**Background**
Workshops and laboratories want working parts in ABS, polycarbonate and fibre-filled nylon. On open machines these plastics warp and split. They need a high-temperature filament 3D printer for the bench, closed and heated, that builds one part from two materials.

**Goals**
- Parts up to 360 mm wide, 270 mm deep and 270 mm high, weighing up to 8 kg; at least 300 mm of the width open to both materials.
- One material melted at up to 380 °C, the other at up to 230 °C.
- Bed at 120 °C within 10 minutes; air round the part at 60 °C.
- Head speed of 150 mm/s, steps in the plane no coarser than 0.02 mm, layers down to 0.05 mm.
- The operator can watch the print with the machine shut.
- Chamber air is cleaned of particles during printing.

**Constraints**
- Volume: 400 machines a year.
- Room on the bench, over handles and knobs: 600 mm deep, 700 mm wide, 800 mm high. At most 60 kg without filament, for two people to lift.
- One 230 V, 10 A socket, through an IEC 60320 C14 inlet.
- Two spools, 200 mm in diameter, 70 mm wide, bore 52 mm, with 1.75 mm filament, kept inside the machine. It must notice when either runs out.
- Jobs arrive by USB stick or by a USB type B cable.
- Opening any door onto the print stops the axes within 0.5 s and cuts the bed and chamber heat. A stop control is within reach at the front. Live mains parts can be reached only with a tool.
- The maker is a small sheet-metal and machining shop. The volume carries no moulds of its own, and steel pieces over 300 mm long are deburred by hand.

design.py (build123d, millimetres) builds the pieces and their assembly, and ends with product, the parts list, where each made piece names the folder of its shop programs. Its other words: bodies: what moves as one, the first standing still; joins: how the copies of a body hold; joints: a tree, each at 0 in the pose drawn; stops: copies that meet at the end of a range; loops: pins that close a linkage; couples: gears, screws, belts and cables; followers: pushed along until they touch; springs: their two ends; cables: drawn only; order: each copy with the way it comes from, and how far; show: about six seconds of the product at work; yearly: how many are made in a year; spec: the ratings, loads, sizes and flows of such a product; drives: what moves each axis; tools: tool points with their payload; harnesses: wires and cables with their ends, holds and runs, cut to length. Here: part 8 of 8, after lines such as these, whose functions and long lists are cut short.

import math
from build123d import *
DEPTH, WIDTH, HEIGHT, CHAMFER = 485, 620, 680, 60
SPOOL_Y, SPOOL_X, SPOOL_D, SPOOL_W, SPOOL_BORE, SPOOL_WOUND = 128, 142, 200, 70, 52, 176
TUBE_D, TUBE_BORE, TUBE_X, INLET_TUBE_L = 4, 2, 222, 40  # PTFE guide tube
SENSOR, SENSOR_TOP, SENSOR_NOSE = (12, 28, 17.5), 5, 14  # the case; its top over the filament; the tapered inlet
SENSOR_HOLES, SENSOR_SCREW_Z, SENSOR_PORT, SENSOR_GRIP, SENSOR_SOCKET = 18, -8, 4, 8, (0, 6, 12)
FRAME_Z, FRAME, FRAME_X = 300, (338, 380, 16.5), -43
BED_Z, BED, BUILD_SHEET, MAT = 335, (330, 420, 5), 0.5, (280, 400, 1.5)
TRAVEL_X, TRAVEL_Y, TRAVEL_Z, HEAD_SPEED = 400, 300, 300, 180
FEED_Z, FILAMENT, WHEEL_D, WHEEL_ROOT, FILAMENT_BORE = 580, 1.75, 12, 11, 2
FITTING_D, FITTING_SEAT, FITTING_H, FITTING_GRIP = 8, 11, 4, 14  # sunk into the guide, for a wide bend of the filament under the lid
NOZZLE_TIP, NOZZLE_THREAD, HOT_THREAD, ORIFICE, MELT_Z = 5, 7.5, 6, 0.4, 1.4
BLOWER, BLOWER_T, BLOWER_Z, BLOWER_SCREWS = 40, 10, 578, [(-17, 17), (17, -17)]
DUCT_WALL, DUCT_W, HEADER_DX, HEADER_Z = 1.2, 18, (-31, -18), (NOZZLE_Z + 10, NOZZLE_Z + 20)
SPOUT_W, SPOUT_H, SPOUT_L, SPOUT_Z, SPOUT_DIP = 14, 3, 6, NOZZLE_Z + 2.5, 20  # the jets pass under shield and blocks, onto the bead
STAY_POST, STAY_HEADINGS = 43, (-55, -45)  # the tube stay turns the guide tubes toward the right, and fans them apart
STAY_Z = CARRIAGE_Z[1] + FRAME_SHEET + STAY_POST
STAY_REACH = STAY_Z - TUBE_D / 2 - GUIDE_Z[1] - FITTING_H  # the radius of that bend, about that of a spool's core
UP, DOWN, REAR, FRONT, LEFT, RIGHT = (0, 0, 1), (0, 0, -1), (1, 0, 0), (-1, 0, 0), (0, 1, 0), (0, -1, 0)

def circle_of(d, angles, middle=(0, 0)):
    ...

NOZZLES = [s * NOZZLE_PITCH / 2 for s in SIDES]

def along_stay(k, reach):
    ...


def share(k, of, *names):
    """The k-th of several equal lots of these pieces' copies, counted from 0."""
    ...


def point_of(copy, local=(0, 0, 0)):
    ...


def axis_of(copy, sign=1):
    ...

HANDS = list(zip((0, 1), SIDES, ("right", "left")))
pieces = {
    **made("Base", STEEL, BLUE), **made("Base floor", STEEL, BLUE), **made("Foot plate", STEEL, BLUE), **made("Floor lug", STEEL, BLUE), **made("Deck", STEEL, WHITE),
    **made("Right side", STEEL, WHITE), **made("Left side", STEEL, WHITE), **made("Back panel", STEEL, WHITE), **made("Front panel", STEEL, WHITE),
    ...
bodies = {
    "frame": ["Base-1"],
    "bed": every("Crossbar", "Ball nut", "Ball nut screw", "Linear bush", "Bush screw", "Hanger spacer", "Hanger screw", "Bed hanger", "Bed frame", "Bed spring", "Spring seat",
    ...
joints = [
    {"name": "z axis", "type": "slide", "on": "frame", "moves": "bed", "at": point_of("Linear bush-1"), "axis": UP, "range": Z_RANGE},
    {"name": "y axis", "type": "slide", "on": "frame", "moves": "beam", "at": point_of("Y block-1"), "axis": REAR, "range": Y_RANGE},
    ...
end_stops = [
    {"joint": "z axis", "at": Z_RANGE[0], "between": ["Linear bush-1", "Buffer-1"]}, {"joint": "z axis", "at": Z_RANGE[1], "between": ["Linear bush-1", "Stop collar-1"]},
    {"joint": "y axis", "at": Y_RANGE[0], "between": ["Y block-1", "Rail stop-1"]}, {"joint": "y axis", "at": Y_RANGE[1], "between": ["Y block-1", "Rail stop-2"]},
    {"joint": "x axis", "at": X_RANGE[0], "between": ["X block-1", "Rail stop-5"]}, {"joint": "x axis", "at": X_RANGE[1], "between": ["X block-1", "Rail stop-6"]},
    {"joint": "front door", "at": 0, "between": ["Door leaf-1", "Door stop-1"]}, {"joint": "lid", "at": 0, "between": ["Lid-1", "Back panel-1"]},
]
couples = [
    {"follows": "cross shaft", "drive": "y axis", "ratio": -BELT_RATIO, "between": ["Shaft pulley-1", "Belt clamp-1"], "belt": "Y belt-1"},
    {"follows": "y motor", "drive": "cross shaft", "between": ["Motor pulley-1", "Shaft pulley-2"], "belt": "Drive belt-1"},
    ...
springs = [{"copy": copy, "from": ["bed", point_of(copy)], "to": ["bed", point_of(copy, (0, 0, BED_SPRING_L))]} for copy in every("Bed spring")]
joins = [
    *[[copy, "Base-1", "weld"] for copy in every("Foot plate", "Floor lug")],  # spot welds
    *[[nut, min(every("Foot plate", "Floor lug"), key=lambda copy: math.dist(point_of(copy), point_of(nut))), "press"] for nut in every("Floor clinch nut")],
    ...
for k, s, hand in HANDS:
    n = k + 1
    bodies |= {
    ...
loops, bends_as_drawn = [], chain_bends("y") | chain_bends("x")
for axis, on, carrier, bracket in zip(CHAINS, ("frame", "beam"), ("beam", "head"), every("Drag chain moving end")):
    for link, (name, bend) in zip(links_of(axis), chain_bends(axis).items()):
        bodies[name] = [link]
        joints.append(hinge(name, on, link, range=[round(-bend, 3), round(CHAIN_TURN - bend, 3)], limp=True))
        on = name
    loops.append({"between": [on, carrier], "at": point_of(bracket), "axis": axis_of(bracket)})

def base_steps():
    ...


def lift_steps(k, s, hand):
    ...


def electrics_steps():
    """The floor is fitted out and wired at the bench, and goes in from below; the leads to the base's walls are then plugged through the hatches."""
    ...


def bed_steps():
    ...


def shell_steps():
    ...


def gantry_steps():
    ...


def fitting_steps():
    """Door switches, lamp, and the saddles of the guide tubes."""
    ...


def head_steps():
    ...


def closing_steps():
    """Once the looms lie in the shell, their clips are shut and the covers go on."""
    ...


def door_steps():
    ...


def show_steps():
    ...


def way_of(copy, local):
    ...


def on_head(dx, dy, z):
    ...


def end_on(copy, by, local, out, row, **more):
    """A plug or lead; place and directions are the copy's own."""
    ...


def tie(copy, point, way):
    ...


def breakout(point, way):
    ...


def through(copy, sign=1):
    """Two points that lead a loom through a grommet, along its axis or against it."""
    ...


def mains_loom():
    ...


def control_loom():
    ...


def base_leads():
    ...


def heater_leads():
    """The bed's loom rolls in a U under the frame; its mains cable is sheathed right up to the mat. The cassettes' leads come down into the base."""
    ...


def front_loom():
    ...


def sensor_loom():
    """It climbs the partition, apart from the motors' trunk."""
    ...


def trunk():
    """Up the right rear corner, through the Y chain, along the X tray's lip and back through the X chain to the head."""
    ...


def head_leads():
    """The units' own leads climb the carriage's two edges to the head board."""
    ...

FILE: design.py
def guide_tube(k, hand):
    """The PTFE tube from a run-out sensor, up through the gantry plate and its saddle on the rear wall, and in a level bow to the stay over its feeder."""
    saddle, z, bow = f"Tube saddle-{k + 1}", STAY_Z - TUBE_D / 2, (530, 520)[k]
    rise, far = z - 6 + 12 * k, 130 - bow / 2
    return {
        "name": f"{hand.title()} guide tube", "after": "Duct screw-1",
        "ends": {"sensor": end_on(f"Run-out sensor-{k + 1}", "fitting", (0, SENSOR[1] / 2 + SENSOR_PORT, 0), LEFT, REAR), "feeder": end_on(f"Tube fitting-{k + 1}", "fitting", (0, 0, FITTING_H), UP, REAR)},
        "holds": {"saddle": {"by": saddle, **breakout(point_of(saddle, (0, 0, TUBE_D / 2)), way_of(saddle, LEFT))},
                  "stay": tie("Tube stay-1", on_head(*along_stay(k, STAY_REACH), z), (*circle_of(2, [STAY_HEADINGS[k]])[0], 0))},
        "runs": [["sensor", (385, 260)[k], *[[TUBE_X, 69, 399], [TUBE_X, 118, 414.5]][2 * k:], *through(f"Tube grommet-{k + 1}")[k:], "saddle",
                  bow, [215, far + 40, rise], [(150, 170)[k], far, rise], [(85, 125)[k], far + 60, rise], on_head(*along_stay(k, (3, 2)[k] * STAY_REACH), z), "stay", 75, "feeder"]],
        "cables": [{"kind": "white PTFE hose 4x2", "d": TUBE_D, "from": "sensor", "to": "feeder"}],
    }


def strand(k):
    """The filament on its way from the spool's winding, round the rim of its cheek, into the inlet tube."""
    mouth, way = Vector(point_of(f"Inlet tube-{k + 1}", (0, 0, INLET_TUBE_L))), Vector(axis_of(f"Inlet tube-{k + 1}", -1))
    leaves = Vector(point_of(f"Spool-{k + 1}", (0, 0, SPOOL_W - 7))) + Vector((UP, LEFT)[k]) * (SPOOL_WOUND + FILAMENT) / 2
    return {"d": FILAMENT, "finish": "dark grey plastic", "through": [["frame", list(point), list(way)] for point in (leaves, leaves + way * 45, mouth, mouth + way * 5)]}


harnesses = [mains_loom(), control_loom(), *base_leads(), *heater_leads(), front_loom(), sensor_loom(), trunk(), *head_leads(), *[guide_tube(k, hand) for k, _, hand in HANDS]]
PULL = {"x": 26, "y": 26, "z": 360}  # of the drives, in newtons

product = {
    "name": "High-temperature filament 3D printer",
    "yearly": 400,
    "pieces": pieces,
    "bodies": bodies,
    "joins": joins,
    "joints": joints,
    "stops": end_stops,
    "loops": loops,
    "couples": couples,
    "followers": [{"joint": f"{axis} switch", "between": [f"Home switch lever-{k + 1}", by], "toward": -1} for k, (axis, by) in enumerate(zip("zyx", ("Crossbar-1", "Y block-1", "Switch pin-1")))]
    + [{"joint": "door switch", "between": ["Door switch lever-1", "Door leaf-1"], "toward": -1}, {"joint": "lid switch", "between": ["Door switch lever-2", "Lid-1"], "toward": -1}],
    "springs": springs,
    # Without current, relays on the controller short the lift motors' windings: the heaviest print then sinks at about 2 mm/s. There is no holding brake.
    # The probe finds the bed's height at both sides, and each lift motor is set to it; the Z switch guards the overrun.
    "drives": [  # X and Y are rated by the belts' working pull; a running stepper gives half its holding torque
        {"joint": "x axis", "by": ["X motor-1", "X motor shaft-1"], "rated": PULL["x"], "peak": 65, "speed": HEAD_SPEED, "brake": False},
        {"joint": "y axis", "by": ["Y motor-1", "Y motor shaft-1"], "rated": PULL["y"], "peak": 85, "speed": HEAD_SPEED, "brake": False},
        {"joint": "z axis", "by": ["Lift motor-1", "Lift motor shaft-1"], "rated": PULL["z"], "peak": 730, "speed": 15, "brake": False},  # both lift motors together
        *[{"joint": f"{hand} feeder", "by": share(k, 2, "Feed motor", "Feed motor shaft"), "rated": 0.13, "peak": 0.26, "speed": 360, "brake": False} for k, _, hand in HANDS],
    ],
    "tools": [
        {"on": "Build plate-1", "at": [FRAME_X, 0, BED_Z], "payload_kg": 10},
        {"on": "Steel nozzle-1", "at": point_of("Steel nozzle-1"), "payload_kg": 0},
        {"on": "Brass nozzle-1", "at": point_of("Brass nozzle-1"), "payload_kg": 0},
    ],
    # Supplies
    #   230 V, 9.2 A (Mains): inlet and its 10 A fuse - power relay (the start button bridges it, the stop button breaks its coil) - lever terminals - power supply and solid state relays.
    #   Earth: the inlet has a stud of its own in the base; from it a stud in the floor feeds supply, shell, heater box, bed frame and build plate; a strap joins the door,
    #   and toothed washers join the decks.
    #   24 V, 8.8 A (Supply): power supply - controller, fused there for motors (5 A), cartridges (5 A) and the rest (2 A); it makes 5 V for its logic, the screen, probe and stick.
    # Loads and inputs, what drives or reads them, and their harness
    #   Heater mat, 4.3 A: solid state relay 1 (Bed, with its thermistor and earth). Chamber element, 3.9 A: solid state relay 2 (Heater). The controller serves all others:
    #   lift motors, 1.2 A each (Right lift, Left lift); relay coil, relay inputs, chamber fan, 0.29 A, and two fans, 0.08 A each (Control, Heater fan, Filter fan); stick socket (Stick);
    #   touch screen, door switch and lamp, 0.17 A (Front); Y and Z switches, lid switch, run-out sensors and chamber thermistor (Sensors);
    #   Y motor, 1.5 A, X motor, 1.3 A, and X switch (Trunk); feed motors, 1 A each, cartridges, 2.1 A each, thermocouples, sink fans, blower and probe (Trunk, head board, Right head, Left head).
    # Switches
    #   Door and lid switches are closed while door and lid are shut; in series they enable the relays of mat and chamber element, and the steps of X, Y and Z.
    #   When one opens, the controller lifts the nozzle off the print and pauses; 0.3 s later gates block the steps. All motors keep their current and their place,
    #   and the feeders still load and purge. The home switches open when they trip.
    #   The stop button (Control) drops the power relay whatever the controller does, and so cuts both poles to all heaters and drives.
    "harnesses": harnesses,
    "cables": [strand(k) for k in range(2)],
    "order": [*base_steps(), *lift_steps(*HANDS[0]), *lift_steps(*HANDS[1]), *electrics_steps(), *bed_steps(), *shell_steps(), *gantry_steps(), *fitting_steps(), *head_steps(), *closing_steps(), *door_steps()],
    "show": show_steps(),
    "spec": {
        "size": [DEPTH + 32, WIDTH + 9, HEIGHT + 30],  # over handles, panes and screw heads
        "grams": 48000,
        "volts": 230, "watts": 2200,
        "work": [{"drive": f"{axis} axis", "by": "motor", "out": f"{axis} axis", "travel": travel, "newtons": newtons, "rated": PULL[axis]}
                 for axis, travel, newtons in (("x", TRAVEL_X, 10), ("y", TRAVEL_Y, 10), ("z", TRAVEL_Z, 100))],  # the nozzle's drag; the heaviest print
        "loads": [{"on": "Build plate-1", "newtons": 100, "way": DOWN, "at": [FRAME_X, 0, BED_Z]},
                  {"on": "Steel nozzle-1", "newtons": 45, "way": DOWN, "at": point_of("Steel nozzle-1", (0, 0, MELT_Z))}],  # the feeder's greatest push
        "hot": {"Cartridge heater-1": 420, "Cartridge heater-2": 260, "Heater mat-1": 140, "Chamber element-1": 160},
        "flows": [{"of": "air", "bar": 0.001, "in": point_of("Part blower-1", (0, 10, 0.5 - BLOWER_T)), "out": on_head(HEADER_DX[1] - 0.5, NOZZLES[1], SPOUT_Z + DUCT_WALL + SPOUT_H / 2), "bore": 2}],
        "mates": [["Lift motor bracket-1", "NEMA 17 mount"], ["Crossbar-1", "nut housing 16"], ["Guide rod-1", "rod LM12"], ["X rail-1", "mini rail 12"], ["Tube fitting-1", "push-in 4"]],
    },
}
